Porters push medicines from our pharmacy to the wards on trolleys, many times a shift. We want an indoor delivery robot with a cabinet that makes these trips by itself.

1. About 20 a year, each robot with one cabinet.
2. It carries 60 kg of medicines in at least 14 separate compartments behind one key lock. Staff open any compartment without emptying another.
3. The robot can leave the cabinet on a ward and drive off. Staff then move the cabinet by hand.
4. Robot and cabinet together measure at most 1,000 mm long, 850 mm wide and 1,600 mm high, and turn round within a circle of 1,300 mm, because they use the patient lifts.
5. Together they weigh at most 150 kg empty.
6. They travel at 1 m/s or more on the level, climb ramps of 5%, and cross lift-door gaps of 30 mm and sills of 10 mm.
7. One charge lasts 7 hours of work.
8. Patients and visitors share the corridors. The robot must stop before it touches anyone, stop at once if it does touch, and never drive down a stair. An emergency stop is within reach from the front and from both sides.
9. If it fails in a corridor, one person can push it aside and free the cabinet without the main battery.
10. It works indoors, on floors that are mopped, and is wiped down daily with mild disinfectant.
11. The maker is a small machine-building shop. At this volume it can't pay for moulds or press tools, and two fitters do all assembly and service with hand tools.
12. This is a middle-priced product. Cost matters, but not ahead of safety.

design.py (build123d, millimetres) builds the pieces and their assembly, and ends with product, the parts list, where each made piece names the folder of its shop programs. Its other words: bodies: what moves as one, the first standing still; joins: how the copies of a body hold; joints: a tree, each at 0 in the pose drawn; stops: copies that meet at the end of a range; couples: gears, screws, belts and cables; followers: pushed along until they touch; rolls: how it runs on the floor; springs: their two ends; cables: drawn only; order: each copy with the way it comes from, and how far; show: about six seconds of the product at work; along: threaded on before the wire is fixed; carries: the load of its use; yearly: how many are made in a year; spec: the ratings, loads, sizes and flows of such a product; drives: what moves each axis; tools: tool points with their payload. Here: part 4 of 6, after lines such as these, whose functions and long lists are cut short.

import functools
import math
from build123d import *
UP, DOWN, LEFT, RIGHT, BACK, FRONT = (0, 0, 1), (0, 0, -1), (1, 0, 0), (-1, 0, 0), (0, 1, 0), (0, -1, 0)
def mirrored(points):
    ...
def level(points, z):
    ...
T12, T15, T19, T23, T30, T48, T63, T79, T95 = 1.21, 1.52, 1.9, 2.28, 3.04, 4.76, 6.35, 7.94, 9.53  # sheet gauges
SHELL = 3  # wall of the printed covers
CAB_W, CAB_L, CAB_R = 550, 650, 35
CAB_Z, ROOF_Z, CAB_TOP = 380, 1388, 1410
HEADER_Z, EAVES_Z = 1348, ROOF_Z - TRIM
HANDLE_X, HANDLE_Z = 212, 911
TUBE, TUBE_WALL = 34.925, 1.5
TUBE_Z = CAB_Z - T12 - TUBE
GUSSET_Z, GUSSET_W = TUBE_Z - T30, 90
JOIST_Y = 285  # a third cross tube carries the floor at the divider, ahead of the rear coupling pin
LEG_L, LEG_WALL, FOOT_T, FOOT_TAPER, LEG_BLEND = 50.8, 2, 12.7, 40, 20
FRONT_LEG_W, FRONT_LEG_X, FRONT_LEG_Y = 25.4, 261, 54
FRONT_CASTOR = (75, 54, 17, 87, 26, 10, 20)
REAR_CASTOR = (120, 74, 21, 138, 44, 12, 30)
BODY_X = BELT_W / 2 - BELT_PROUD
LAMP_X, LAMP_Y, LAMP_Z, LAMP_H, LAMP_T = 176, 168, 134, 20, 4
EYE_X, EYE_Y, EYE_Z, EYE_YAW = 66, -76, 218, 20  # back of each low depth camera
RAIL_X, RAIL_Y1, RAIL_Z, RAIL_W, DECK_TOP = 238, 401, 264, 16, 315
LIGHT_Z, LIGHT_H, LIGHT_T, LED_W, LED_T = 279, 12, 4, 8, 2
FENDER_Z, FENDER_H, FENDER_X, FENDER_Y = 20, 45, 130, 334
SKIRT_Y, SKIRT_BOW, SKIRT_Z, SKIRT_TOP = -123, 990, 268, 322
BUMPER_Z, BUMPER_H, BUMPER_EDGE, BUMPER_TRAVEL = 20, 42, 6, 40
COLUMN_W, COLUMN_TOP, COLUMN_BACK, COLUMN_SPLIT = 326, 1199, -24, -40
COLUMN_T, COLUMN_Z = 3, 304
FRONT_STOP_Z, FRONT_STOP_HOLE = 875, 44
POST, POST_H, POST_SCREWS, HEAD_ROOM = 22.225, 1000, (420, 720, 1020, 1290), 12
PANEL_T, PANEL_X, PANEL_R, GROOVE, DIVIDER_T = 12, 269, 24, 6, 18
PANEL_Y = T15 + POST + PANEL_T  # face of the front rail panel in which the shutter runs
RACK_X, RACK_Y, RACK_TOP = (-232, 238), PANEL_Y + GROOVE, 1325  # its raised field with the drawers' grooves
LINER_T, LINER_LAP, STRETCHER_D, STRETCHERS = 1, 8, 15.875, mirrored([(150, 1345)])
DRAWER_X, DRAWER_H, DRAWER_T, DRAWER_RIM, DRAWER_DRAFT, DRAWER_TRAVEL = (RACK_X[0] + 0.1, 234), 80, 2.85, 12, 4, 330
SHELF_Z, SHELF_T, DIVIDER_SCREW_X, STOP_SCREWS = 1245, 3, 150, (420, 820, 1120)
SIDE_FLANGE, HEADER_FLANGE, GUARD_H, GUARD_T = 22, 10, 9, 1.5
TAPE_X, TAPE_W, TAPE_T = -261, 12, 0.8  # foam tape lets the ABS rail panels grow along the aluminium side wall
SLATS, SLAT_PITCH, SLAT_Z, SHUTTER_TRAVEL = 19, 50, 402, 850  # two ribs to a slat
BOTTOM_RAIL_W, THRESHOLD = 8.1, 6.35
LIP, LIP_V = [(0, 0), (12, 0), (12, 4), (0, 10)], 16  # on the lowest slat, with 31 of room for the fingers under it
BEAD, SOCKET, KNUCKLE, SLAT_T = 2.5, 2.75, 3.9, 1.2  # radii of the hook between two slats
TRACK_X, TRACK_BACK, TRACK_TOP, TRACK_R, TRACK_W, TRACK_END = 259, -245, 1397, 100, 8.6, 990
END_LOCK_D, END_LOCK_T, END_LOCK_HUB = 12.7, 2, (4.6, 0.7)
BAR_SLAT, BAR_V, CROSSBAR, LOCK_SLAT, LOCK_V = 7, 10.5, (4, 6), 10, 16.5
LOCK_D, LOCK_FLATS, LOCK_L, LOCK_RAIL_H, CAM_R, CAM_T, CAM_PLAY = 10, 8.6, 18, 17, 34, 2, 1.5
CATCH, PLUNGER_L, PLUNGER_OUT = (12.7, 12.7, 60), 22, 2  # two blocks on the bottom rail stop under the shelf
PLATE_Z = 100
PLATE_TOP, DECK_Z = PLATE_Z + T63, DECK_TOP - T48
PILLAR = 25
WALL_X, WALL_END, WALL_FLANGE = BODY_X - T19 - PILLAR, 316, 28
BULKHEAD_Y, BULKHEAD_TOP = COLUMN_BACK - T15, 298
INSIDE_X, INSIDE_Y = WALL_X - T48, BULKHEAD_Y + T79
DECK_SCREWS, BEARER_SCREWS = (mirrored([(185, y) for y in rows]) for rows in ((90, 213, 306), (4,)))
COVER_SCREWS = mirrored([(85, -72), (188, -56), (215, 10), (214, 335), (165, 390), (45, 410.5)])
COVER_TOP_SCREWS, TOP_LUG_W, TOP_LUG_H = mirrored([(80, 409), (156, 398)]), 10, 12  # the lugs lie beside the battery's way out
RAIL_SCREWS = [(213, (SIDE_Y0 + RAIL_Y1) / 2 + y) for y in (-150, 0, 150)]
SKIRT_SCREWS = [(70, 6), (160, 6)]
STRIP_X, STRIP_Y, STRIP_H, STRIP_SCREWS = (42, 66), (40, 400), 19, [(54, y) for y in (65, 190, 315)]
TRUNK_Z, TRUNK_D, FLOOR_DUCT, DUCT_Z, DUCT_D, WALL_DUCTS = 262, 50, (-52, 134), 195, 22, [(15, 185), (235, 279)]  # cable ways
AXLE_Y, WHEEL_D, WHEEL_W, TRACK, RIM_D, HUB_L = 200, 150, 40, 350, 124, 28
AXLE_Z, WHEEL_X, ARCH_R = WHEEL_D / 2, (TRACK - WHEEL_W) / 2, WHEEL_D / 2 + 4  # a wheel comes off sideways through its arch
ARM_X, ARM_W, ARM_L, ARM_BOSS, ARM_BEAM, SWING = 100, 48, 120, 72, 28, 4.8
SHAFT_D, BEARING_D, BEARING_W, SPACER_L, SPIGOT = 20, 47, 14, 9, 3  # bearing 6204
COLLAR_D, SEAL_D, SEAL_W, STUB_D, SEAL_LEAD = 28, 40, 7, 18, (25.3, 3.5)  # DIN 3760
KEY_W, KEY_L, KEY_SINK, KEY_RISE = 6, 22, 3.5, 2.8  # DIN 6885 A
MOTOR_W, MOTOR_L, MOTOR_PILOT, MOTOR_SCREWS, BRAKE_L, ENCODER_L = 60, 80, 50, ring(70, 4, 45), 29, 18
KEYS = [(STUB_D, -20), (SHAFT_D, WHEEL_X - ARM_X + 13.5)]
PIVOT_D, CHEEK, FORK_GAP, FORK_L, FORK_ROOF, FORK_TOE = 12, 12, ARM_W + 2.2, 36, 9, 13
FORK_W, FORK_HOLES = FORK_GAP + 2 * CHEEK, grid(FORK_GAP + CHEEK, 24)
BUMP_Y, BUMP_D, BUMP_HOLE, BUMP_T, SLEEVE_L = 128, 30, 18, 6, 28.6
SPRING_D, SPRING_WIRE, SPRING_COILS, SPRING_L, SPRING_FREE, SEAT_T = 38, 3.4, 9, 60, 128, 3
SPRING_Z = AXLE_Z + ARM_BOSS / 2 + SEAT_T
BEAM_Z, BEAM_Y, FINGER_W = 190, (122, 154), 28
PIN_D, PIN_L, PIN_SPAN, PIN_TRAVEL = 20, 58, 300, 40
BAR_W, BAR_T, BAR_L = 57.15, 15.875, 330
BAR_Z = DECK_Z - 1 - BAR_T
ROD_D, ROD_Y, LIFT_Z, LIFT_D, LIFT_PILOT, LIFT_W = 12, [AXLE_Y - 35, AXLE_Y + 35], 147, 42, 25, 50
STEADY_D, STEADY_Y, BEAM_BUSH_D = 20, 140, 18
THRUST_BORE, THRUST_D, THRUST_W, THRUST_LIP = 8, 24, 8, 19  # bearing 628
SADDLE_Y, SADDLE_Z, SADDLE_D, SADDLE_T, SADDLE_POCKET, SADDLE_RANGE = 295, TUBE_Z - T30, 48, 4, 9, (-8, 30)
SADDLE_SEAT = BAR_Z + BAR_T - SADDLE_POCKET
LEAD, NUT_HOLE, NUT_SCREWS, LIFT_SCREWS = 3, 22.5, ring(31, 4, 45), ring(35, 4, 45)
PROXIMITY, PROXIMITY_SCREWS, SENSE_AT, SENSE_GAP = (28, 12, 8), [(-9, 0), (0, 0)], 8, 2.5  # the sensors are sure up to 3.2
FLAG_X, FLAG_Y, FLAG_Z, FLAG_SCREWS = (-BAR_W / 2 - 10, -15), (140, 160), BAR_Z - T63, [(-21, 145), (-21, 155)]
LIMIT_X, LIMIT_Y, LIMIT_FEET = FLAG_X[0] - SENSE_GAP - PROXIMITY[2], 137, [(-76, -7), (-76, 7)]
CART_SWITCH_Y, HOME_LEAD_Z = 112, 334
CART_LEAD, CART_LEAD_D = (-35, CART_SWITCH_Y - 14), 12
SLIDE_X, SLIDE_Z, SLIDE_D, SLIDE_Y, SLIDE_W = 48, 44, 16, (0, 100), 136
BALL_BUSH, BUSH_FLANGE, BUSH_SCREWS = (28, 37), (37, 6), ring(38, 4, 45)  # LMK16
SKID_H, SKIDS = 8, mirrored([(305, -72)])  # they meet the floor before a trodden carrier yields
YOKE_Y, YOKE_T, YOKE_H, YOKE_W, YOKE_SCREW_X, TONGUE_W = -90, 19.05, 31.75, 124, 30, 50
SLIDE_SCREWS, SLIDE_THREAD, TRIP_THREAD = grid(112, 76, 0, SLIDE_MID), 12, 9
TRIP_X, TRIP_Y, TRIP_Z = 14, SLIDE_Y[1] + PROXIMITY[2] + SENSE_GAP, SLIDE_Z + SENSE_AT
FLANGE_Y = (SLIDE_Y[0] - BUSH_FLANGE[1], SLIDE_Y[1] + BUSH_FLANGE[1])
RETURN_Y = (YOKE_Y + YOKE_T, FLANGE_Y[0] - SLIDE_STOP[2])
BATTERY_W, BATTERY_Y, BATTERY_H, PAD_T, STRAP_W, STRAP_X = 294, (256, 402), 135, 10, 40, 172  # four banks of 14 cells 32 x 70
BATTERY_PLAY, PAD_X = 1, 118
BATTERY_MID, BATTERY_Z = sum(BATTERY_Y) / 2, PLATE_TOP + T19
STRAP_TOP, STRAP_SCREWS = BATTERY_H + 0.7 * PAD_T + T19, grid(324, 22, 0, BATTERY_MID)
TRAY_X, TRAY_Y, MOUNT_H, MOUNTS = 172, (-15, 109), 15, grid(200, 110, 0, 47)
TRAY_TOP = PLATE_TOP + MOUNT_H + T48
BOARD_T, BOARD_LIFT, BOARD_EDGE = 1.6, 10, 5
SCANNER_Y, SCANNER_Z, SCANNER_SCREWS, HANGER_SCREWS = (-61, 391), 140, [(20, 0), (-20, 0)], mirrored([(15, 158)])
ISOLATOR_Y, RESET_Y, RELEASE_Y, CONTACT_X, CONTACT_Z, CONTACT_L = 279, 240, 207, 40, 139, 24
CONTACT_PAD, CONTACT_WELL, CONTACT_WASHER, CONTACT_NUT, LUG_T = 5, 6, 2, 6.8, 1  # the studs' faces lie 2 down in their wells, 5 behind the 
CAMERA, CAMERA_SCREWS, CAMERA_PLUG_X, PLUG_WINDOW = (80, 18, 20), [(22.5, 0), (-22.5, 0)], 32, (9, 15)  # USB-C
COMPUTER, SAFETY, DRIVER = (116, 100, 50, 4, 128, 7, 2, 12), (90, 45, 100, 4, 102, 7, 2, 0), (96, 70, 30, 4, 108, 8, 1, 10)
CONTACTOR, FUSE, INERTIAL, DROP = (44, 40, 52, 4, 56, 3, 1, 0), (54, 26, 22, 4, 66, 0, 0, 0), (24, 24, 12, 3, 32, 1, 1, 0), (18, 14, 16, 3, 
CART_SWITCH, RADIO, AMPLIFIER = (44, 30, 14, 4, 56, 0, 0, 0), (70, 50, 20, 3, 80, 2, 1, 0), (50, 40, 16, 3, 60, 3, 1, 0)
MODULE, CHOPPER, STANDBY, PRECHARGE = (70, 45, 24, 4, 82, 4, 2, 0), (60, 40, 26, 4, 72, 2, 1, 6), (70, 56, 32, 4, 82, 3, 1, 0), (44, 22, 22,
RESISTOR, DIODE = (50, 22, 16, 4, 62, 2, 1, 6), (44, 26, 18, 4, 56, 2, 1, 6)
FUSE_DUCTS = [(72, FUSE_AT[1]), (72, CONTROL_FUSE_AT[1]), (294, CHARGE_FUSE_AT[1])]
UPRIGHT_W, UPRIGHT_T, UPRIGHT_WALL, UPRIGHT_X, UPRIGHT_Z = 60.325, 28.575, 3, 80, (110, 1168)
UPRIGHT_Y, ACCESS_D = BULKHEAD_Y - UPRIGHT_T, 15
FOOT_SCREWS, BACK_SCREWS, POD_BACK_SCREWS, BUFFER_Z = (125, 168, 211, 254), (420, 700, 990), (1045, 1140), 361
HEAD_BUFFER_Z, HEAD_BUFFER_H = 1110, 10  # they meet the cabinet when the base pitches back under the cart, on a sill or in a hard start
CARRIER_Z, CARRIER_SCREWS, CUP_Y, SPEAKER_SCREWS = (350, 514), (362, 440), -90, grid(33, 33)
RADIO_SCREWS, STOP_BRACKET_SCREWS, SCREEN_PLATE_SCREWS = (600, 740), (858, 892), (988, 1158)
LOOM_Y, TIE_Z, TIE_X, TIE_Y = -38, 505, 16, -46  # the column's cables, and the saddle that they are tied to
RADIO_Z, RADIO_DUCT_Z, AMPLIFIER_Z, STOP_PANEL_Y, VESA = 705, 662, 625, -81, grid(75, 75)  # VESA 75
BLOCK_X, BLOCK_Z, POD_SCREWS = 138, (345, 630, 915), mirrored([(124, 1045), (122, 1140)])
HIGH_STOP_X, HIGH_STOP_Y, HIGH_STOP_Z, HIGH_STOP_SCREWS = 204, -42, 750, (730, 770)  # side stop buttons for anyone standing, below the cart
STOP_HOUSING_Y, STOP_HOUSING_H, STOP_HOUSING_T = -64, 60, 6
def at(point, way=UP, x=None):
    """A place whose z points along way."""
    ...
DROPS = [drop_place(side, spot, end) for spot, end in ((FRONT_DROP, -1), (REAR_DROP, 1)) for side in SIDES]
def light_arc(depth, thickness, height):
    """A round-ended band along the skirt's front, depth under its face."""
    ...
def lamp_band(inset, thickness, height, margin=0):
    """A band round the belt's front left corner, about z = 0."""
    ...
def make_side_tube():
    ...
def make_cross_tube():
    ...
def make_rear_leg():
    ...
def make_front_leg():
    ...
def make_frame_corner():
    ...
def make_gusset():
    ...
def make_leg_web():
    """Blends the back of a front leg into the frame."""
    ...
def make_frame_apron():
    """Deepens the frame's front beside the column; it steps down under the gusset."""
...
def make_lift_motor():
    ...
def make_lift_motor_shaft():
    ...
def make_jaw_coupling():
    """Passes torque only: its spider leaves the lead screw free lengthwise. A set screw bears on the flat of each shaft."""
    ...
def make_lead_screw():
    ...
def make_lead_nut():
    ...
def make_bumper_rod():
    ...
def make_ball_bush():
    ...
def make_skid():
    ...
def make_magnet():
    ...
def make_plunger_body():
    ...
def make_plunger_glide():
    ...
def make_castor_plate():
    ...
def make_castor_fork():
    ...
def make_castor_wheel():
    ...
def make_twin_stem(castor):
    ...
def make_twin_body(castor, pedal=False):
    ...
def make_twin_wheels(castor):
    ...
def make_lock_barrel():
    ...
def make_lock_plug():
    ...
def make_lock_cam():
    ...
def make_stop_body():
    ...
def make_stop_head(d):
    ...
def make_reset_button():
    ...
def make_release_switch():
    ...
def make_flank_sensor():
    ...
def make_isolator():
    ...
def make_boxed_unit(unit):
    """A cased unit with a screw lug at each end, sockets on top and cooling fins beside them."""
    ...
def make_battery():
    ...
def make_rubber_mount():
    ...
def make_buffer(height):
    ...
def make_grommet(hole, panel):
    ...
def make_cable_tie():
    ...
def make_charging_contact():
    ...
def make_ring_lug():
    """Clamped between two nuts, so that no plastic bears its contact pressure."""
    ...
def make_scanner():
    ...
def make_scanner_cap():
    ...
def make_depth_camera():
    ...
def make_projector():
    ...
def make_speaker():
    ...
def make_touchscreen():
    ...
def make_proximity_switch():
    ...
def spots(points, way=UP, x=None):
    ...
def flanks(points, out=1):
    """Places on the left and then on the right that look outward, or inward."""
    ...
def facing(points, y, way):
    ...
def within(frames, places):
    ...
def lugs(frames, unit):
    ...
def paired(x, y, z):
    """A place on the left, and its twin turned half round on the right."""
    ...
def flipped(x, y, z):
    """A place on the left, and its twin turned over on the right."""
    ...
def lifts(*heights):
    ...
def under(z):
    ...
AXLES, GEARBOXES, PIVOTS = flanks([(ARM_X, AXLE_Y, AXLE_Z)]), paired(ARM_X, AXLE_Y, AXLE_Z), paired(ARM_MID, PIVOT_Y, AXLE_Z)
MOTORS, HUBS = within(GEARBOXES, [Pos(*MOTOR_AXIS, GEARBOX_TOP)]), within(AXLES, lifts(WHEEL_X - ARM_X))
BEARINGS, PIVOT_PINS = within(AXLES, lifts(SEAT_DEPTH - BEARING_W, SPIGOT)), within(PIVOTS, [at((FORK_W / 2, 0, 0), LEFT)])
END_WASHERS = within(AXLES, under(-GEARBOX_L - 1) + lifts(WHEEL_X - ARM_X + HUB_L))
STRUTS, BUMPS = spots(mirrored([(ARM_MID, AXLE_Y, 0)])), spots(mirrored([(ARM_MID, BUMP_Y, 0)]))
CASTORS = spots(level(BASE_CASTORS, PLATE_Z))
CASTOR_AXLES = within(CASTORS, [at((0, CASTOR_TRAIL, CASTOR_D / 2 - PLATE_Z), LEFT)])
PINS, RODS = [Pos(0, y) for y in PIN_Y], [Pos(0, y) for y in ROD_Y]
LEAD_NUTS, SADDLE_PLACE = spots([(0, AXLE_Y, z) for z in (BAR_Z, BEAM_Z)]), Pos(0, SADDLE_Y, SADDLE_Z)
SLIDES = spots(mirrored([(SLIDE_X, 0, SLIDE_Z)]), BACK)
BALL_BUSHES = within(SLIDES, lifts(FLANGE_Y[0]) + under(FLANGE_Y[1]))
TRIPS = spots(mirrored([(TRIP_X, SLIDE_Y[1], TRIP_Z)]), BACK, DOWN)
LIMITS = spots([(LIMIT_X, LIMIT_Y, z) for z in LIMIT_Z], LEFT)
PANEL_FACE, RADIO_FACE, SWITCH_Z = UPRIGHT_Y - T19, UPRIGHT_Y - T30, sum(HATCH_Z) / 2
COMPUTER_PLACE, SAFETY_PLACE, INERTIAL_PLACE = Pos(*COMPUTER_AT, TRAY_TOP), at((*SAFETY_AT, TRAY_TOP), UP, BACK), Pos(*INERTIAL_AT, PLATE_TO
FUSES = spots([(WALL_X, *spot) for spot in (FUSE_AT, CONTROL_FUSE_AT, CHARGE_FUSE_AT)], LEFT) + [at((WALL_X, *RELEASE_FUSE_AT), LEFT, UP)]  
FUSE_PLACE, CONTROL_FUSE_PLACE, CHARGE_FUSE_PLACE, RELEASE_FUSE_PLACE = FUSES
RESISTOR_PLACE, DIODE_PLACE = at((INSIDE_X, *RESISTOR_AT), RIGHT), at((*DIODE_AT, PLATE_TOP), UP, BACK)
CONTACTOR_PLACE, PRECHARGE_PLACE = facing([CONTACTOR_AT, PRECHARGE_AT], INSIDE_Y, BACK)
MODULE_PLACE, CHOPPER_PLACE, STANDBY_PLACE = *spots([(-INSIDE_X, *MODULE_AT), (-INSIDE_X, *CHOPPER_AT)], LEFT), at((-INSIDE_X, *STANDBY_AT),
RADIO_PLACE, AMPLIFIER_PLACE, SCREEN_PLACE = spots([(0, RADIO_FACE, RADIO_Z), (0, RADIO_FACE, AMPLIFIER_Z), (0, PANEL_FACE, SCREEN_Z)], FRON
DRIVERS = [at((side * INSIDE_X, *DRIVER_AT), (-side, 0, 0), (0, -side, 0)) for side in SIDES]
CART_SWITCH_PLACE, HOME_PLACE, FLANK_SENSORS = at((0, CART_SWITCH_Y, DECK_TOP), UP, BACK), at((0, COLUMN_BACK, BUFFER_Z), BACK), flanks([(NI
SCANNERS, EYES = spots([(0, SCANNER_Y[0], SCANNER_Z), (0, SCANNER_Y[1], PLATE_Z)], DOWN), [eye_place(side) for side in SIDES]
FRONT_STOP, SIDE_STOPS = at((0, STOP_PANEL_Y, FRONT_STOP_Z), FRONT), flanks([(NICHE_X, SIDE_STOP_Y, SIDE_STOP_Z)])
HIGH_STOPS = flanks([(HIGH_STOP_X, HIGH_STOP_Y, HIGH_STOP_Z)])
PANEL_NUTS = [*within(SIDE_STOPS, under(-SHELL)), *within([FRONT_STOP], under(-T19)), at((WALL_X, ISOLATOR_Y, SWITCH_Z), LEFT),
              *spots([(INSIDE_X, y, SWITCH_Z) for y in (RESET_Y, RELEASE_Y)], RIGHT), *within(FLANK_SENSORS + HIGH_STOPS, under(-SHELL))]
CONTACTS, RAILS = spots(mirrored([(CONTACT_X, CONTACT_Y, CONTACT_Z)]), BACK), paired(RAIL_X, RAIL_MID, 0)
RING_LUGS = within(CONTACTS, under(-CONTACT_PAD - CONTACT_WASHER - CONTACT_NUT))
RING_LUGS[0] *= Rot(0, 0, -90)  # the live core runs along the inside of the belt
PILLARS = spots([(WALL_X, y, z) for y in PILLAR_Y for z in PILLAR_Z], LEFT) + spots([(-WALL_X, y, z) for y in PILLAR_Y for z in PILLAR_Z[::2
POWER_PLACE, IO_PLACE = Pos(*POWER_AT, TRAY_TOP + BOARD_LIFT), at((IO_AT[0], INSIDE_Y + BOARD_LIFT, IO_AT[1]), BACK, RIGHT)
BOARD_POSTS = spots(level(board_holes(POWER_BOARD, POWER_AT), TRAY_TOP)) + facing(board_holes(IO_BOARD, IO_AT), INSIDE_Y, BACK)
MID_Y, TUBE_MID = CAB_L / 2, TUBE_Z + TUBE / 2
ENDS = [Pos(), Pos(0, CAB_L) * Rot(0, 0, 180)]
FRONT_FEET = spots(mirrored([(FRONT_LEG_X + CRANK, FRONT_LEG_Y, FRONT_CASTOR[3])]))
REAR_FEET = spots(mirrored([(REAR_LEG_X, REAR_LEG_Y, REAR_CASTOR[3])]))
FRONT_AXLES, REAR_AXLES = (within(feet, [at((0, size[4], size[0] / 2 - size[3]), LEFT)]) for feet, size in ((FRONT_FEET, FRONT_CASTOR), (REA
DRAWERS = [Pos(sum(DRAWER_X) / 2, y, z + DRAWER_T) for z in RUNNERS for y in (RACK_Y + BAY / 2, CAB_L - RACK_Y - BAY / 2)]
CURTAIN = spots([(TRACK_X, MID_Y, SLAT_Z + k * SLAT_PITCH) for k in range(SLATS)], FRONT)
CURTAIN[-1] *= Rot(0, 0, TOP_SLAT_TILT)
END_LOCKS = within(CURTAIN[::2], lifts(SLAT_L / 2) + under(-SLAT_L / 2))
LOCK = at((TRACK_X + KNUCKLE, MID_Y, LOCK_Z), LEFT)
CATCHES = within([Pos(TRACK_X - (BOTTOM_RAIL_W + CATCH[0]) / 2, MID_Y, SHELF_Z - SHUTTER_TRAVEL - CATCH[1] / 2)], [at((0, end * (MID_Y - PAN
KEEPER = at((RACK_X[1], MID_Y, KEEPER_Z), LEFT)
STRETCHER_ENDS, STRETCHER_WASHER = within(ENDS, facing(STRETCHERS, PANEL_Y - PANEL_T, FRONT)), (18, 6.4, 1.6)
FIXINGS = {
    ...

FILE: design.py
    "Pivot block screw": ("ISO4762 M5x45", spots(level(FORK_SCREWS, AXLE_Z - FORK_TOE), DOWN)),
    "Sleeve screw": ("ISO4762 M6x45", within(BUMPS, lifts(AXLE_Z + ARM_BEAM / 2 + STOP_SLEEVE[-1][1]))),
    "Seat screw": ("ISO4762 M4x16", within(STRUTS, lifts(SPRING_Z - SEAT_T + SPRING_SEAT[-1][1]))),
    "Pin screw": ("ISO10642 M8x30", within(PINS, under(BAR_Z)) + [Pos(0, STEADY_Y, BAR_Z + BAR_T)]),
    "Guide screw": ("ISO4762 M4x10", spots(level(GUIDE_HOLES, DECK_TOP + 5))),
    "Rod screw": ("ISO7380 M6x16", within(RODS, under(LIFT_Z)) + within(RODS, lifts(DECK_TOP))),
    "Lift motor screw": ("ISO4762 M4x10", within([Pos(0, AXLE_Y)], spots(level(LIFT_SCREWS, LIFT_Z + T48)))),
    "Lead nut screw": ("ISO4762 M4x16", within(LEAD_NUTS, spots(level(NUT_SCREWS, -5), DOWN))),
    "Set screw": ("ISO4026 M4x6", spots([(9, AXLE_Y, MUFF_Z + z) for z in MUFF_SCREWS], LEFT)),
    "Limit bracket screw": ("ISO4762 M4x8", spots([(x, LIMIT_Y + y, DECK_Z - T30) for x, y in LIMIT_FEET], DOWN)),
    "Flag screw": ("ISO7380 M4x16", spots(level(FLAG_SCREWS, FLAG_Z), DOWN)),
    "Limit switch screw": ("ISO7380 M3x16", within(LIMITS, spots(level(PROXIMITY_SCREWS, PROXIMITY[2])))),
    # Threaded to the head: they are still in full grip when the wheel springs are slack, even with the pins up (68), and draw the deck down again
    "Deck screw": ("ISO4017 M6x80", spots(level(DECK_SCREWS, DECK_TOP))),
    "Bearer screw": ("ISO7380 M5x10", spots(level(BEARER_SCREWS, DECK_TOP))),
    "Strip screw": ("ISO7380 M4x25", spots(level(mirrored(STRIP_SCREWS), DECK_TOP + STRIP_H))),
    "Cart switch screw": ("ISO7380 M4x8", lugs([CART_SWITCH_PLACE], CART_SWITCH)),
    "Home sensor screw": ("ISO7380 M4x10", lugs([HOME_PLACE], CART_SWITCH)),
    "Rail screw": ("TAPPING 4.2x16", spots(level(mirrored(RAIL_SCREWS), DECK_TOP))),
    "Bumper guide screw": ("ISO4762 M6x16", spots(level(SLIDE_SCREWS, PLATE_TOP))),
    "Bush screw": ("ISO7380 M4x16", within(BALL_BUSHES, spots(level(BUSH_SCREWS, 0), DOWN))),
    "Yoke screw": ("ISO7380 M8x30", within(SLIDES, under(YOKE_Y))),
    "Rod end screw": ("ISO7380 M8x16", within(SLIDES, lifts(TRIP_Y + T30))),
    "Bumper switch screw": ("ISO7380 M3x16", within(TRIPS, spots(level(PROXIMITY_SCREWS, PROXIMITY[2])))),

    "Bumper screw": ("ISO7380 M6x16", spots(level(CARRIER_BOLTS, BUMPER_Z), DOWN)),
    "Strap screw": ("ISO4762 M6x10", spots(level(STRAP_SCREWS, BATTERY_Z + T19))),
    "Mount screw": ("ISO7380 M4x10", spots(level(MOUNTS, TRAY_TOP))),
    "Controller screw": ("ISO7380 M4x8", lugs([COMPUTER_PLACE], COMPUTER) + lugs([SAFETY_PLACE], SAFETY)),
    "Switchgear screw": ("ISO7380 M4x8", lugs(DRIVERS, DRIVER) + lugs(FUSES, FUSE) + lugs([RESISTOR_PLACE], RESISTOR) + lugs([DIODE_PLACE], DIODE)
                         + lugs([MODULE_PLACE], MODULE) + lugs([CHOPPER_PLACE], CHOPPER) + lugs([STANDBY_PLACE], STANDBY)),
    "Contactor screw": ("ISO7380 M4x8", lugs([CONTACTOR_PLACE], CONTACTOR) + lugs([PRECHARGE_PLACE], PRECHARGE)),
    "Board screw": ("ISO7380 M3x6", within(BOARD_POSTS, lifts(BOARD_LIFT + BOARD_T))),
    "Sensor screw": ("ISO7380 M3x8", lugs([INERTIAL_PLACE], INERTIAL)),
    "Drop sensor screw": ("TAPPING 2.9x9.5", lugs(DROPS, DROP)),
    "Front scanner screw": ("ISO7380 M3x8", within(SCANNERS[:1], spots(level(SCANNER_SCREWS, -T19), DOWN))),
    "Rear scanner screw": ("ISO7380 M3x12", spots(level(REAR_SCANNER_SCREWS, PLATE_TOP))),
    "Hanger screw": ("ISO7380 M4x8", facing(HANGER_SCREWS, BULKHEAD_Y - T19, FRONT)),
    "Low camera screw": ("ISO7380 M3x8", within(EYES, spots(level(CAMERA_SCREWS, -SHELL * math.cos(math.radians(EYE_YAW))), DOWN))),
    "Cover screw": ("TAPPING 4.2x16", spots(level(COVER_SCREWS, PLATE_Z), DOWN)),
    "Cover top screw": ("TAPPING 4.2x16", spots(level(COVER_TOP_SCREWS, DECK_TOP))),
    "Wheel guard screw": ("TAPPING 4.2x16", spots(level(WELL_SCREWS, PLATE_Z), DOWN)),
    "Side cover screw": ("ISO7380 M4x8", within(PILLARS, lifts(PILLAR + T19))),
    "Skirt screw": ("ISO7380 M4x12", spots(level(mirrored(SKIRT_SCREWS), SKIRT_TOP))),
    "Upright screw": ("ISO4762 M8x12", facing(mirrored([(UPRIGHT_X, z) for z in FOOT_SCREWS]), BULKHEAD_Y - UPRIGHT_WALL, FRONT)),
    "Niche camera screw": ("ISO7380 M3x8", within([NOOK_CAMERA], spots(level(CAMERA_SCREWS, -SHELL), DOWN))),
    "Speaker screw": ("TAPPING 2.9x9.5", within(SPEAKER_PLACES, spots(level(SPEAKER_SCREWS, 2))) + within([PROJECTOR_PLACE], spots(level(PROJECTOR_SCREWS, 2)))),
    "Carrier screw": ("TAPPING 4.2x13", facing(mirrored([(UPRIGHT_X, z) for z in CARRIER_SCREWS]), UPRIGHT_Y - SHELL, FRONT)),
    "Plate screw": ("TAPPING 4.2x13", spots(mirrored([(UPRIGHT_X, RADIO_FACE, z) for z in RADIO_SCREWS] + [(UPRIGHT_X, PANEL_FACE, z) for z in STOP_BRACKET_SCREWS + SCREEN_PLATE_SCREWS]), FRONT)),
    "Radio screw": ("ISO7380 M3x6", lugs([RADIO_PLACE], RADIO) + lugs([AMPLIFIER_PLACE], AMPLIFIER)),
    "Screen screw": ("ISO7380 M4x8", within([SCREEN_PLACE], spots(level(VESA, -T19), DOWN))),
    "Rear panel screw": ("TAPPING 4.2x13", facing(mirrored([(UPRIGHT_X, z) for z in BACK_SCREWS] + [(BLOCK_X, z) for z in BLOCK_Z]), COLUMN_BACK, BACK)),
    "Pod screw": ("TAPPING 4.2x13", facing(POD_SCREWS + mirrored([(UPRIGHT_X, z) for z in POD_BACK_SCREWS]), BULKHEAD_Y + SHELL, BACK)),
    "Stop housing screw": ("TAPPING 4.2x16", facing(mirrored([(UPRIGHT_X, z) for z in HIGH_STOP_SCREWS]), COLUMN_BACK + STOP_HOUSING_T, BACK)),
    "Handle screw": ("ISO4762 M6x16", within(ENDS, facing(mirrored([(HANDLE_X, z) for z in HANDLE_HOLES]), T15 + TUBE_WALL, BACK))),
    "Rail panel screw": ("TAPPING 4.2x25", within(ENDS, facing(mirrored([(HANDLE_X, z) for z in POST_SCREWS]), RACK_Y, BACK))),
    "Divider screw": ("TAPPING 4.2x16", within(spots(mirrored([(DIVIDER_SCREW_X, MID_Y, 0)])), under(CAB_Z - T12) + lifts(SHELF_Z + SHELF_T))),
    "Stretcher screw": ("ISO7380 M6x25", within(STRETCHER_ENDS, lifts(STRETCHER_WASHER[2]))),
    "Keeper screw": ("TAPPING 4.2x25", within([KEEPER], lifts(KEEPER_L))),
    "Drawer stop screw": ("TAPPING 4.2x16", spots([(RACK_X[0] - T23, MID_Y, z) for z in STOP_SCREWS], RIGHT)),
    "End lock screw": ("ISO10642 M2.5x12", within(END_LOCKS, lifts(END_LOCK_T))),
    "Cam screw": ("ISO7380 M3x6", within([LOCK], under(-LOCK_L - CAM_T))),
}


def placed(piece, places):
    return [place * piece for place in places]


def fixings(name):
    return placed(make_screw(FIXINGS[name][0]), FIXINGS[name][1])


if __name__ == "__main__":
    assembly = Compound(children=[
        Pos(0, 0, PLATE_Z) * make_chassis_plate(),  # Chassis plate-1
        at((0, INSIDE_Y, 0), FRONT) * make_bulkhead(),  # Bulkhead-1
        Pos() * make_left_chassis_wall(),  # Left chassis wall-1
        Pos() * make_right_chassis_wall(),  # Right chassis wall-1
        Pos(0, 0, DECK_Z) * make_deck(),  # Deck-1
        Pos(0, 0, DECK_Z) * make_skirt_bearer(),  # Skirt bearer-1
        *placed(make_docking_strip(), flipped(0, 0, DECK_TOP + STRIP_H / 2)),  # Docking strip
        *placed(make_castor_plate(), CASTORS),  # Castor plate
        *placed(make_castor_fork(), CASTORS),  # Castor fork
        *placed(make_castor_wheel(), CASTOR_AXLES),  # Castor wheel

        *placed(make_swing_arm(), AXLES),  # Swing arm
        *placed(make_pivot_block(), PIVOTS),  # Pivot block
        *placed(make_pivot_pin(), PIVOT_PINS),  # Pivot pin
        *placed(make_clip(), within(PIVOT_PINS, lifts(-FORK_W - 1.22))),  # Pivot clip
        *placed(make_bush(PIVOT_D, 12), within(AXLES, [at((-ARM_L, 0, 0), DOWN), Pos(-ARM_L, 0, ARM_W)])),  # Pivot bush
        *placed(sleeve(28.6, SHAFT_D, BEARING_W), BEARINGS),  # Bearing inner ring
        *placed(sleeve(BEARING_D, 29.2, BEARING_W), BEARINGS),  # Bearing outer ring
        *placed(make_inner_spacer(), within(AXLES, lifts(SPIGOT + BEARING_W))),  # Inner spacer
        *placed(make_outer_spacer(), within(AXLES, lifts(SPIGOT + BEARING_W))),  # Outer spacer
        *placed(make_lip_seal(COLLAR_D, SEAL_D, SEAL_W), within(AXLES, lifts(ARM_W - SEAL_W))),  # Shaft seal
        *placed(make_wheel_shaft(), AXLES),  # Wheel shaft
        *placed(slot_strip(KEY_L, KEY_W, KEY_W), within(AXLES, spots([(d / 2 - KEY_SINK, 0, z) for d, z in KEYS], LEFT, UP))),  # Key
        *placed(make_end_washer(), END_WASHERS),  # End washer
        *placed(make_wheel_hub(), HUBS),  # Wheel hub
        *placed(make_tyre(), HUBS),  # Tyre
        *placed(make_gearbox(), GEARBOXES),  # Gearbox
        *placed(make_gearbox_output(), AXLES),  # Gearbox output
        *placed(make_wheel_motor(), MOTORS),  # Wheel motor
        *placed(make_motor_rotor(), MOTORS),  # Motor rotor
        *placed(make_motor_brake(), within(MOTORS, lifts(MOTOR_L))),  # Motor brake
        *placed(make_motor_encoder(), within(MOTORS, lifts(MOTOR_L + BRAKE_L))),  # Motor encoder
        *placed(make_stop_sleeve(), within(BUMPS, lifts(AXLE_Z + ARM_BEAM / 2))),  # Stop sleeve
        *placed(make_bump_ring(), within(BUMPS, lifts(PLATE_Z - BUMP_T, PLATE_TOP))),  # Bump ring
        *placed(make_spring_seat(), within(STRUTS, lifts(SPRING_Z - SEAT_T))),  # Spring seat
        *placed(make_wheel_spring(), within(STRUTS, lifts(SPRING_Z))),  # Wheel spring
        *placed(make_spring_adjuster(), within(STRUTS, lifts(SPRING_Z + SPRING_L))),  # Spring adjuster
        *placed(make_nut(10, 16, 8.4), within(STRUTS, under(BEAM_Z) + lifts(BEAM_Z + T95))),  # Adjuster nut
        *placed(make_wheel_guard(), paired(0, AXLE_Y, 0)),  # Wheel guard

        Pos(0, AXLE_Y, BAR_Z) * make_crossbar(),  # Crossbar-1
        *placed(make_bush(ROD_D, 15), within(RODS, lifts(BAR_Z + BAR_T)) + [at((0, SADDLE_Y, BAR_Z), DOWN)]),  # Crossbar bush
        Pos(0, STEADY_Y, BAR_Z) * make_steady_rod(),  # Steady rod-1
        Pos(0, STEADY_Y, LIFT_Z + T48) * make_bush(STEADY_D, 9),  # Steady bush-1
        SADDLE_PLACE * make_saddle(),  # Saddle-1
        SADDLE_PLACE * Pos(0, 0, SADDLE_CLIP - 1.12) * make_clip(),  # Saddle clip-1
        Pos(0, SADDLE_Y, SADDLE_SEAT) * make_saddle_spring(),  # Saddle spring-1
        Pos(0, 0, BEAM_Z) * make_spring_beam(),  # Spring beam-1
        *placed(make_beam_bush(), within(RODS, lifts(BEAM_Z + T95))),  # Beam bush
        *placed(make_coupling_pin(), within(PINS, lifts(BAR_Z + BAR_T))),  # Coupling pin
        *placed(make_pin_guide(), within(PINS, lifts(DECK_TOP))),  # Pin guide
        *placed(make_lip_seal(PIN_D, WIPER_D, WIPER_H), within(PINS, lifts(DECK_TOP + WIPER_Z))),  # Pin wiper
        *placed(make_guide_rod(), within(RODS, lifts(LIFT_Z + T48))),  # Guide rod
        Pos(0, AXLE_Y, LIFT_Z) * make_motor_plate(),  # Motor plate-1
        Pos(0, AXLE_Y, LIFT_Z) * make_lift_motor(),  # Lift motor-1
        Pos(0, AXLE_Y, LIFT_Z) * make_lift_motor_shaft(),  # Lift motor shaft-1
        Pos(0, AXLE_Y, MUFF_Z) * make_jaw_coupling(),  # Jaw coupling-1
        Pos(0, AXLE_Y, LEAD_Z) * make_lead_screw(),  # Lead screw-1
        *placed(make_lead_nut(), LEAD_NUTS),  # Lead nut
        Pos(0, AXLE_Y, DECK_TOP) * sleeve(15.2, THRUST_BORE, THRUST_W),  # Screw bearing inner ring-1
        Pos(0, AXLE_Y, DECK_TOP) * sleeve(THRUST_D, 15.8, THRUST_W),  # Screw bearing outer ring-1
        Pos(0, AXLE_Y, DECK_TOP) * make_bearing_housing(),  # Bearing housing-1
        Pos(0, AXLE_Y, DECK_TOP + THRUST_W) * make_nut(THRUST_BORE, 13, 4),  # Bearing nut-1
        Pos(0, LIMIT_Y, DECK_Z) * make_limit_bracket(),  # Limit bracket-1
        *placed(make_proximity_switch(), LIMITS),  # Coupling sensor
        *placed(make_nut(3, 5.5, 2.4), within(LIMITS, spots(level(PROXIMITY_SCREWS, -T30), DOWN))),  # Coupling sensor nut
        Pos(0, 0, FLAG_Z) * make_sensor_flag(),  # Sensor flag-1

        Pos(0, 0, BUMPER_Z + T48) * make_bumper(),  # Bumper-1
        Pos(0, 0, BUMPER_Z) * make_bumper_carrier(),  # Bumper carrier-1
        Pos(0, YOKE_Y + YOKE_T / 2, BUMPER_Z + T48) * make_bumper_yoke(),  # Bumper yoke-1
        Pos(0, 0, PLATE_Z) * make_bumper_guide(),  # Bumper guide-1
        *placed(make_skid(), spots(level(SKIDS, BUMPER_Z))),  # Bumper skid
        *placed(make_bumper_rod(), within(SLIDES, lifts(YOKE_Y + YOKE_T))),  # Bumper rod
        *placed(make_bumper_spring(), within(SLIDES, lifts(RETURN_Y[0]))),  # Bumper spring
        *placed(make_ball_bush(), BALL_BUSHES),  # Bumper bush
        *placed(make_slide_stop(), within(SLIDES, lifts(FLANGE_Y[1])) + within(SLIDES, lifts(RETURN_Y[1]))),  # Slide stop
        at((0, TRIP_Y, SLIDE_Z), BACK) * make_trip_bar(),  # Trip bar-1
        *placed(make_proximity_switch(), TRIPS),  # Bumper sensor
        *placed(make_fender(), flipped(0, 0, FENDER_Z + FENDER_H / 2)),  # Fender

        Pos(0, 0, PLATE_TOP) * make_battery_tray(),  # Battery tray-1
        Pos(0, BATTERY_MID, BATTERY_Z) * make_battery(),  # Battery-1
        *placed(make_battery_pad(), spots(mirrored([(PAD_X, BATTERY_MID, BATTERY_Z + BATTERY_H)]))),  # Battery pad
        Pos(0, BATTERY_MID, BATTERY_Z) * make_battery_strap(),  # Battery strap-1
        *placed(make_rubber_mount(), spots(level(MOUNTS, PLATE_TOP))),  # Rubber mount
        Pos(0, 0, PLATE_TOP + MOUNT_H) * make_electronics_plate(),  # Electronics plate-1
        COMPUTER_PLACE * make_boxed_unit(COMPUTER),  # Computer-1
        SAFETY_PLACE * make_boxed_unit(SAFETY),  # Safety controller-1
        *placed(make_standoff(3, 5.5, BOARD_LIFT), BOARD_POSTS),  # Board standoff
        POWER_PLACE * make_power_board(),  # Power board-1
        IO_PLACE * make_io_board(),  # IO board-1
        *placed(make_boxed_unit(DRIVER), DRIVERS),  # Motor driver
        CONTACTOR_PLACE * make_boxed_unit(CONTACTOR),  # Contactor-1
        PRECHARGE_PLACE * make_boxed_unit(PRECHARGE),  # Precharge relay-1
        MODULE_PLACE * make_boxed_unit(MODULE),  # Safety module-1
        CHOPPER_PLACE * make_boxed_unit(CHOPPER),  # Brake chopper-1
        STANDBY_PLACE * make_boxed_unit(STANDBY),  # Standby battery-1
        FUSE_PLACE * make_boxed_unit(FUSE),  # Main fuse-1
        CONTROL_FUSE_PLACE * make_boxed_unit(FUSE),  # Control fuse-1
        CHARGE_FUSE_PLACE * make_boxed_unit(FUSE),  # Charge fuse-1
        RELEASE_FUSE_PLACE * make_boxed_unit(FUSE),  # Release fuse-1
        RESISTOR_PLACE * make_boxed_unit(RESISTOR),  # Release resistor-1
        DIODE_PLACE * make_boxed_unit(DIODE),  # Charge diode-1
        at((INSIDE_X, ISOLATOR_Y, SWITCH_Z), LEFT) * make_isolator(),  # Isolator-1
        at((WALL_X, RESET_Y, SWITCH_Z), LEFT) * make_reset_button(),  # Reset button-1
        at((WALL_X, RELEASE_Y, SWITCH_Z), LEFT) * make_release_switch(),  # Release switch-1
        *placed(make_charging_contact(), CONTACTS),  # Charging contact
        *placed(sleeve(24, 8.4, CONTACT_WASHER), within(CONTACTS, under(-CONTACT_PAD))),  # Contact washer
        *placed(make_nut(8, 13, CONTACT_NUT), within(RING_LUGS, lifts(-CONTACT_NUT)) + within(RING_LUGS, lifts(LUG_T))),  # Contact nut
        *placed(make_ring_lug(), RING_LUGS),  # Ring lug
        at((0, BULKHEAD_Y, TRUNK_Z), BACK) * make_grommet(TRUNK_D, T79),  # Trunk grommet-1
        at((0, BULKHEAD_Y, DUCT_Z), BACK) * make_grommet(DUCT_D, T79),  # Bulkhead grommet-1
        Pos(*FLOOR_DUCT, PLATE_Z) * make_grommet(DUCT_D, T63),  # Floor grommet-1
        at((0, UPRIGHT_Y, RADIO_DUCT_Z), FRONT) * make_grommet(DUCT_D, T30),  # Radio grommet-1
        *placed(make_grommet(DUCT_D, T48), spots([(INSIDE_X, *duct) for duct in FUSE_DUCTS], LEFT) + flanks([(INSIDE_X, *duct) for duct in WALL_DUCTS])),  # Wall grommet
        Pos(*CART_LEAD, DECK_Z) * make_grommet(CART_LEAD_D, T48),  # Deck grommet-1
        INERTIAL_PLACE * make_boxed_unit(INERTIAL),  # Inertial sensor-1
        *placed(make_boxed_unit(DROP), DROPS),  # Drop sensor
        CART_SWITCH_PLACE * make_boxed_unit(CART_SWITCH),  # Cart sensor-1
        HOME_PLACE * make_boxed_unit(CART_SWITCH),  # Home sensor-1
        *placed(make_nut(4, 7, 3.2), within([HOME_PLACE], spots(level(ears(CART_SWITCH), -T15), DOWN))),  # Home sensor nut
        at((0, BULKHEAD_Y, HOME_LEAD_Z), BACK) * make_grommet(CART_LEAD_D, T15),  # Panel grommet-1
        *placed(make_flank_sensor(), FLANK_SENSORS),  # Flank sensor
        Pos(0, BULKHEAD_Y, SCANNER_Z) * make_scanner_hanger(),  # Scanner hanger-1
        *placed(make_scanner(), SCANNERS),  # Scanner
        *placed(make_scanner_cap(), SCANNERS),  # Scanner cap
        *placed(make_depth_camera(), [*EYES, NOOK_CAMERA]),  # Depth camera
        FRONT_STOP * make_stop_body(),  # Front stop body-1
        FRONT_STOP * make_stop_head(40),  # Front stop head-1
        *placed(make_stop_body(), SIDE_STOPS + HIGH_STOPS),  # Side stop body
        *placed(make_stop_head(30), SIDE_STOPS + HIGH_STOPS),  # Side stop head
        *placed(make_stop_housing(), flipped(0, 0, HIGH_STOP_Z)),  # Stop housing
        *placed(make_nut(22, 27, 3), PANEL_NUTS),  # Panel nut

        Pos() * make_front_cover(),  # Front cover-1
        Pos() * make_rear_cover(),  # Rear cover-1
        Pos() * make_front_left_cover(),  # Front left cover-1
        Pos() * make_front_right_cover(),  # Front right cover-1
        Pos() * make_rear_left_cover(),  # Rear left cover-1
        Pos() * make_rear_right_cover(),  # Rear right cover-1
        *placed(make_standoff(4, 7, PILLAR), PILLARS),  # Cover standoff
        at((-BODY_X, 0, 0), LEFT) * make_right_cover(),  # Right cover-1
        at((BODY_X - T19, 0, 0), LEFT) * make_left_cover(),  # Left cover-1
        at((BODY_X - T19, 0, 0), LEFT) * make_service_door(),  # Service door-1
        at((BODY_X - T19, 0, 0), LEFT) * make_switch_pocket(),  # Switch pocket-1
        *placed(make_lamp_lens(), LAMP_PLACES),  # Lamp lens
        *placed(lamp_band(LAMP_T, LED_T, LED_W), LAMP_PLACES),  # Corner lamp
        *placed(make_light_rail(), RAILS),  # Light rail
        *placed(make_side_diffuser(), within(RAILS, [at((-LIGHT_T, 0, LIGHT_MID), LEFT)])),  # Side diffuser
        *placed(slot_strip(SIDE_LIGHT_L - LIGHT_H + LED_W, LED_W, LED_T), within(RAILS, [at((-LIGHT_T - LED_T, 0, LIGHT_MID), LEFT)])),  # Side light
        Pos() * make_left_skirt(),  # Left skirt-1
        Pos() * make_right_skirt(),  # Right skirt-1
        FRONT_LIGHT_PLACE * make_front_diffuser(),  # Front diffuser-1
        FRONT_LIGHT_PLACE * light_arc(LIGHT_T, LED_T, LED_W),  # Front light-1

        *placed(make_upright(), spots(mirrored([(UPRIGHT_X, BULKHEAD_Y, UPRIGHT_Z[0])]))),  # Upright
        Pos() * make_column_shell(),  # Column shell-1
        *placed(make_shell_block(), within(lifts(*BLOCK_Z), flipped(BLOCK_X, BULKHEAD_Y, 0))),  # Shell block
        Pos(0, COLUMN_BACK, COLUMN_Z) * Rot(0, 0, 180) * make_rear_panel(),  # Rear panel-1
        *placed(make_buffer(-COLUMN_BACK), spots(mirrored([(UPRIGHT_X, COLUMN_BACK, BUFFER_Z)]), BACK)),  # Buffer
        Pos() * make_face_pod(),  # Face pod-1
        Pos() * make_pod_back(),  # Pod back-1

        *placed(make_buffer(HEAD_BUFFER_H), spots(mirrored([(UPRIGHT_X, BULKHEAD_Y + SHELL, HEAD_BUFFER_Z)]), BACK)),  # Head buffer
        Pos() * make_sensor_carrier(),  # Sensor carrier-1
        Pos(0, 0, TIE_Z) * make_cable_tie(),  # Cable tie-1
        PROJECTOR_PLACE * make_projector(),  # Projector-1
        *placed(make_speaker(), SPEAKER_PLACES),  # Speaker
        at((0, UPRIGHT_Y, 0), FRONT) * make_radio_plate(),  # Radio plate-1
        RADIO_PLACE * make_boxed_unit(RADIO),  # Radio-1
        AMPLIFIER_PLACE * make_boxed_unit(AMPLIFIER),  # Amplifier-1
        Pos(0, UPRIGHT_Y, FRONT_STOP_Z) * make_stop_bracket(),  # Stop bracket-1
        at((0, UPRIGHT_Y, 0), FRONT) * make_screen_plate(),  # Screen plate-1
        SCREEN_PLACE * make_touchscreen(),  # Touchscreen-1

        Pos(0, MID_Y, CAB_Z - T12) * make_cart_floor(),  # Cart floor-1
        *placed(make_side_tube(), spots(mirrored([((CAB_W - TUBE) / 2, TUBE, TUBE_MID)]), BACK)),  # Side tube
        *placed(make_cross_tube(), within([*ENDS, Pos(0, JOIST_Y)], [at((TUBE - CAB_W / 2, TUBE / 2, TUBE_MID), LEFT)])),  # Cross tube
        *placed(make_frame_corner(), [Pos(0, MID_Y, TUBE_MID) * turn * Pos(CAB_W / 2 - TUBE, TUBE - MID_Y, -TUBE / 2) * Rot(0, 0, -90) for turn in CORNERS]),  # Frame corner
        *placed(make_gusset(), [Pos(0, MID_Y, GUSSET_Z + T30 / 2) * turn * Pos(CAB_W / 2, -MID_Y) * Rot(0, 180, 0) for turn in CORNERS]),  # Gusset
        *placed(make_front_leg(), paired(FRONT_LEG_X, FRONT_LEG_Y, GUSSET_Z)),  # Front leg
        *placed(make_rear_leg(), within(REAR_FEET, lifts(FOOT_T))),  # Rear leg
        *placed(make_leg_web(), spots(mirrored([(FRONT_LEG_X + 8, FRONT_LEG_Y + LEG_L / 2, GUSSET_Z)]), LEFT)),  # Leg web
        *placed(make_frame_apron(), within(paired(0, TUBE_WALL + 1 + T30 / 2, TUBE_Z), [at((0, 0, 0), FRONT)])),  # Frame apron
        *placed(make_front_foot(), FRONT_FEET),  # Front foot
        *placed(make_rear_foot(), REAR_FEET),  # Rear foot
        Pos(0, 0, TUBE_Z) * make_socket_channel(),  # Socket channel-1
        at((TRACK_X + (BOTTOM_RAIL_W + THRESHOLD) / 2 + 1.5, MID_Y, CAB_Z + THRESHOLD / 2), FRONT) * make_threshold(),  # Threshold-1
        *placed(make_post(), within(ENDS, spots(mirrored([(HANDLE_X, T15 + POST / 2, CAB_Z)])))),  # Post
        *placed(make_twin_stem(FRONT_CASTOR), FRONT_FEET),  # Front castor stem
        *placed(make_twin_body(FRONT_CASTOR), FRONT_FEET),  # Front castor body
        *placed(make_twin_wheels(FRONT_CASTOR), FRONT_AXLES),  # Front castor wheels
        *placed(make_twin_stem(REAR_CASTOR), REAR_FEET),  # Rear castor stem
        *placed(make_twin_body(REAR_CASTOR, pedal=True), REAR_FEET),  # Rear castor body
        *placed(make_twin_wheels(REAR_CASTOR), REAR_AXLES),  # Rear castor wheels
        *placed(make_end_wall(), within(ENDS, lifts(CAB_Z))),  # End wall
        Pos(-CAB_W / 2, MID_Y, CAB_Z) * make_side_wall(),  # Side wall-1
        *placed(make_wall_tape(), spots([(TAPE_X, y, CAB_Z) for y in (PANEL_Y + TAPE_T / 2, CAB_L - PANEL_Y - TAPE_T / 2)])),  # Wall tape
        Pos(CAB_W / 2, MID_Y, HEADER_Z) * Rot(0, 0, 180) * make_header(),  # Header-1
        at((CAB_W / 2 - T15, MID_Y, HEADER_Z + GUARD_H / 2), RIGHT) * make_edge_guard(),  # Edge guard-1
        Pos(0, MID_Y, ROOF_Z) * make_roof(),  # Roof-1
        *placed(make_handle(), within(ENDS, spots(mirrored([(HANDLE_X, 0, HANDLE_Z)])))),  # Handle
        at((0, PANEL_Y, 0), BACK, RIGHT) * make_front_rail_panel(),  # Front rail panel-1
        at((0, CAB_L - PANEL_Y, 0), FRONT) * make_rear_rail_panel(),  # Rear rail panel-1
        *placed(make_liner(), within(ENDS, [at((0, PANEL_Y - PANEL_T, 0), FRONT)])),  # Liner
        *placed(make_stretcher(), facing(STRETCHERS, PANEL_Y, BACK)),  # Stretcher
        *placed(sleeve(*STRETCHER_WASHER), STRETCHER_ENDS),  # Stretcher washer
        at((0, MID_Y, 0), FRONT) * make_divider(),  # Divider-1
        Pos(0, MID_Y, SHELF_Z) * make_shelf(),  # Shelf-1
        at((RACK_X[0] - T23, MID_Y, 0), LEFT) * make_drawer_stop(),  # Drawer stop-1
        *placed(make_magnet(), spots([(RACK_X[0] - T23, MID_Y, z - 0.15) for z in MAGNET_Z], LEFT)),  # Drawer magnet
        KEEPER * make_keeper(),  # Keeper-1
        *placed(make_drawer(), DRAWERS),  # Drawer
        *placed(make_drawer_runner(), within(DRAWERS, lifts(-DRAWER_T - T30))),  # Drawer runner
        at((TRACK_X, MID_Y, CAB_Z), FRONT) * make_bottom_rail(),  # Bottom rail-1
        CURTAIN[0] * Pos(KNUCKLE, LIP_V) * make_finger_lip(),  # Finger lip-1
        *placed(make_shutter_stop(), within(CATCHES, lifts(-CATCH[2] / 2))),  # Shutter stop
        *placed(make_plunger_body(), CATCHES),  # Plunger body
        *placed(make_plunger_glide(), CATCHES),  # Plunger glide
        *placed(make_slat(), CURTAIN[:LOCK_SLAT] + CURTAIN[LOCK_SLAT + 1:]),  # Slat
        CURTAIN[LOCK_SLAT] * make_lock_slat(),  # Lock slat-1
        *placed(make_end_lock(), END_LOCKS),  # End lock
        CURTAIN[BAR_SLAT] * Pos(KNUCKLE + CROSSBAR[0] / 2, BAR_V) * make_shutter_bar(),  # Shutter bar-1
        LOCK * make_lock_barrel(),  # Lock barrel-1
        LOCK * at((0, 0, -SLAT_T), DOWN) * make_lock_rail(),  # Lock rail-1
        LOCK * at((0, 0, -SLAT_T - T48), DOWN) * make_nut(LOCK_D, 13, 2.5),  # Lock nut-1
        LOCK * make_lock_plug(),  # Lock plug-1
        LOCK * Pos(0, 0, -LOCK_L) * make_lock_cam(),  # Lock cam-1

        *fixings("Castor screw"),  # Castor screw
        *fixings("Gearbox screw"),  # Gearbox screw
        *fixings("Motor screw"),  # Motor screw
        *fixings("Shaft bolt"),  # Shaft bolt
        *fixings("Pivot block screw"),  # Pivot block screw
        *fixings("Sleeve screw"),  # Sleeve screw
        *fixings("Seat screw"),  # Seat screw
        *fixings("Pin screw"),  # Pin screw
        *fixings("Guide screw"),  # Guide screw
        *fixings("Rod screw"),  # Rod screw
        *fixings("Lift motor screw"),  # Lift motor screw
        *fixings("Lead nut screw"),  # Lead nut screw
        *fixings("Set screw"),  # Set screw
        *fixings("Limit bracket screw"),  # Limit bracket screw
        *fixings("Limit switch screw"),  # Limit switch screw
        *fixings("Deck screw"),  # Deck screw
        *fixings("Bearer screw"),  # Bearer screw
        *fixings("Strip screw"),  # Strip screw
        *fixings("Cart switch screw"),  # Cart switch screw
        *fixings("Rail screw"),  # Rail screw
        *fixings("Bumper guide screw"),  # Bumper guide screw
        *fixings("Yoke screw"),  # Yoke screw
        *fixings("Rod end screw"),  # Rod end screw
        *fixings("Bumper switch screw"),  # Bumper switch screw
        *fixings("Bumper screw"),  # Bumper screw
        *fixings("Strap screw"),  # Strap screw
        *fixings("Mount screw"),  # Mount screw
        *fixings("Controller screw"),  # Controller screw
        *fixings("Switchgear screw"),  # Switchgear screw
        *fixings("Contactor screw"),  # Contactor screw
        *fixings("Board screw"),  # Board screw
        *fixings("Sensor screw"),  # Sensor screw
        *fixings("Front scanner screw"),  # Front scanner screw
        *fixings("Rear scanner screw"),  # Rear scanner screw
        *fixings("Hanger screw"),  # Hanger screw
        *fixings("Low camera screw"),  # Low camera screw
        *fixings("Cover screw"),  # Cover screw
        *fixings("Side cover screw"),  # Side cover screw
        *fixings("Skirt screw"),  # Skirt screw
        *fixings("Upright screw"),  # Upright screw
        *fixings("Niche camera screw"),  # Niche camera screw
        *fixings("Speaker screw"),  # Speaker screw
        *fixings("Carrier screw"),  # Carrier screw
        *fixings("Plate screw"),  # Plate screw
        *fixings("Radio screw"),  # Radio screw
        *fixings("Screen screw"),  # Screen screw
        *fixings("Rear panel screw"),  # Rear panel screw
        *fixings("Pod screw"),  # Pod screw
        *fixings("Stop housing screw"),  # Stop housing screw
        *fixings("Handle screw"),  # Handle screw
        *fixings("Rail panel screw"),  # Rail panel screw
        *fixings("Divider screw"),  # Divider screw
        *fixings("Keeper screw"),  # Keeper screw
        *fixings("Drawer stop screw"),  # Drawer stop screw
        *fixings("Cam screw"),  # Cam screw
        *fixings("Home sensor screw"),  # Home sensor screw
        *fixings("Bush screw"),  # Bush screw
        *fixings("Drop sensor screw"),  # Drop sensor screw
        *fixings("Stretcher screw"),  # Stretcher screw
        *fixings("Flag screw"),  # Flag screw
        *fixings("Wheel guard screw"),  # Wheel guard screw
        *fixings("End lock screw"),  # End lock screw
        *fixings("Cover top screw"),  # Cover top screw
    ])


# ---------------------------------------------------------------- parts list

STEEL, SHEET, TURNING, INOX, ALU, ALU_SHEET = "mild steel S235", "steel DC01", "free-cutting steel 11SMnPb30", "stainless steel 304", "aluminium 6061-T6", "aluminium 5052-H32"
BLACK, WHITE, ZINC, BRIGHT, RUBBER, IVORY, BLUE = "#141416 paint", "#f4f4f2 paint", "zinc steel", "bright steel", "black rubber", "#f4f4f2 plastic", "#6fb4ff plastic"

# Copies, material and finish
MADE = {
    "Chassis plate": (1, STEEL, BLACK), "Bulkhead": (1, STEEL, BLACK), "Left chassis wall": (1, STEEL, BLACK), "Right chassis wall": (1, STEEL, BLACK),
    "Spring beam": (1, STEEL, ZINC), "Deck": (1, ALU, WHITE), "Skirt bearer": (1, ALU, "aluminium"), "Docking strip": (2, "HDPE", "black plastic"),
    "Swing arm": (2, ALU, "aluminium"), "Pivot block": (2, ALU, "aluminium"), "Pivot pin": (2, "stainless steel 303", "stainless steel"),
    "Inner spacer": (2, TURNING, BRIGHT), "Outer spacer": (2, ALU, "aluminium"), "Wheel shaft": (2, "alloy steel 42CrMo4", "blackened steel"), "End washer": (4, STEEL, ZINC),
    "Wheel hub": (2, ALU, "aluminium"), "Stop sleeve": (2, TURNING, ZINC), "Bump ring": (4, "rubber EPDM", RUBBER), "Spring seat": (2, "acetal (POM)", "black plastic"),
    "Wheel spring": (2, "spring steel", ZINC), "Spring adjuster": (2, TURNING, ZINC),
    "Crossbar": (1, ALU, "aluminium"), "Coupling pin": (2, "stainless steel 303", "stainless steel"), "Pin guide": (2, "acetal (POM)", "black plastic"),
    "Guide rod": (2, "stainless steel 303", "stainless steel"), "Motor plate": (1, ALU, "aluminium"), "Steady rod": (1, "stainless steel 303", "stainless steel"), "Limit bracket": (1, SHEET, ZINC),
    "Bumper": (1, "rubber EPDM", RUBBER), "Bumper carrier": (1, "structural steel S355", ZINC), "Bumper yoke": (1, ALU, BLACK), "Bumper guide": (1, ALU, BLACK),
    "Slide stop": (4, "acetal (POM)", "black plastic"), "Trip bar": (1, STEEL, ZINC), "Bumper spring": (2, "spring steel", ZINC), "Fender": (2, "rubber EPDM", RUBBER),
    "Battery tray": (1, ALU_SHEET, "aluminium"), "Battery pad": (2, "foam", RUBBER), "Battery strap": (1, SHEET, ZINC), "Electronics plate": (1, ALU, "aluminium"),
    "Power board": (1, "FR4", "green plastic"), "IO board": (1, "FR4", "green plastic"), "Scanner hanger": (1, SHEET, ZINC),
    **{f"{where} cover": (1, "PA12", BLACK) for where in ("Front", "Rear", "Front left", "Front right", "Rear left", "Rear right")},
    "Right cover": (1, ALU_SHEET, BLACK), "Left cover": (1, ALU_SHEET, BLACK), "Service door": (1, ALU_SHEET, BLACK), "Switch pocket": (1, "PA12", BLACK),
    "Lamp lens": (4, "PA12", "white plastic"), "Light rail": (2, "PA12", WHITE), "Side diffuser": (2, "acrylic", BLUE), "Front diffuser": (1, "acrylic", BLUE),
    "Left skirt": (1, "PA12", WHITE), "Right skirt": (1, "PA12", WHITE),
    "Upright": (2, "aluminium 6063-T6", "aluminium"), "Column shell": (1, "ABS", IVORY), "Shell block": (6, "PA12", IVORY), "Rear panel": (1, ALU_SHEET, WHITE),
    "Face pod": (1, "PA12", BLACK), "Pod back": (1, "PA12", BLACK), "Sensor carrier": (1, "PA12", "black plastic"), "Stop housing": (2, "PA12", WHITE),
    "Radio plate": (1, ALU, "aluminium"), "Stop bracket": (1, SHEET, ZINC), "Screen plate": (1, ALU_SHEET, "aluminium"),
    "Saddle": (1, "stainless steel 303", "stainless steel"), "Saddle spring": (1, "spring steel", ZINC), "Beam bush": (2, "acetal (POM)", "black plastic"),
    "Bearing housing": (1, ALU, "aluminium"), "Sensor flag": (1, STEEL, ZINC), "Wheel guard": (2, "PA12", "black plastic"),
}
CART_FRAME = {"Cart floor": (1, SHEET, BLACK), "Side tube": (2, STEEL, BLACK), "Cross tube": (3, STEEL, BLACK), "Frame corner": (4, SHEET, BLACK), "Gusset": (4, STEEL, BLACK),
              "Front leg": (2, STEEL, BLACK), "Rear leg": (2, STEEL, BLACK), "Front foot": (2, STEEL, BLACK), "Rear foot": (2, STEEL, BLACK),
              "Socket channel": (1, STEEL, BLACK), "Post": (4, STEEL, BLACK), "Leg web": (2, STEEL, BLACK), "Threshold": (1, STEEL, BLACK), "Frame apron": (2, STEEL, BLACK)}
CABINET = {"End wall": (2, ALU_SHEET, WHITE), "Side wall": (1, ALU_SHEET, WHITE), "Header": (1, ALU_SHEET, WHITE), "Edge guard": (1, "rubber EPDM", RUBBER), "Roof": (1, "ABS", IVORY),
           "Handle": (4, INOX, "stainless steel"), "Front rail panel": (1, "ABS", IVORY), "Rear rail panel": (1, "ABS", IVORY), "Divider": (1, "ABS", IVORY),
           "Shelf": (1, "ABS", IVORY), "Drawer stop": (1, INOX, "stainless steel"), "Keeper": (1, "stainless steel 303", "stainless steel"), "Liner": (2, "ABS", IVORY), "Stretcher": (2, ALU, "aluminium")}
MADE |= CART_FRAME | CABINET | {"Drawer": (len(DRAWERS), "ABS", IVORY), "Bottom rail": (1, "PVC", IVORY), "Slat": (SLATS - 1, "PVC", IVORY), "Lock slat": (1, "PVC", IVORY),
                                "Shutter bar": (1, "PVC", "dark grey plastic"), "Shutter stop": (2, "PVC", IVORY), "Lock rail": (1, ALU, "aluminium"),
                                "Finger lip": (1, "PVC", IVORY), "Drawer runner": (len(DRAWERS), SHEET, ZINC), "End lock": (len(END_LOCKS), "stainless steel 303", "stainless steel")}
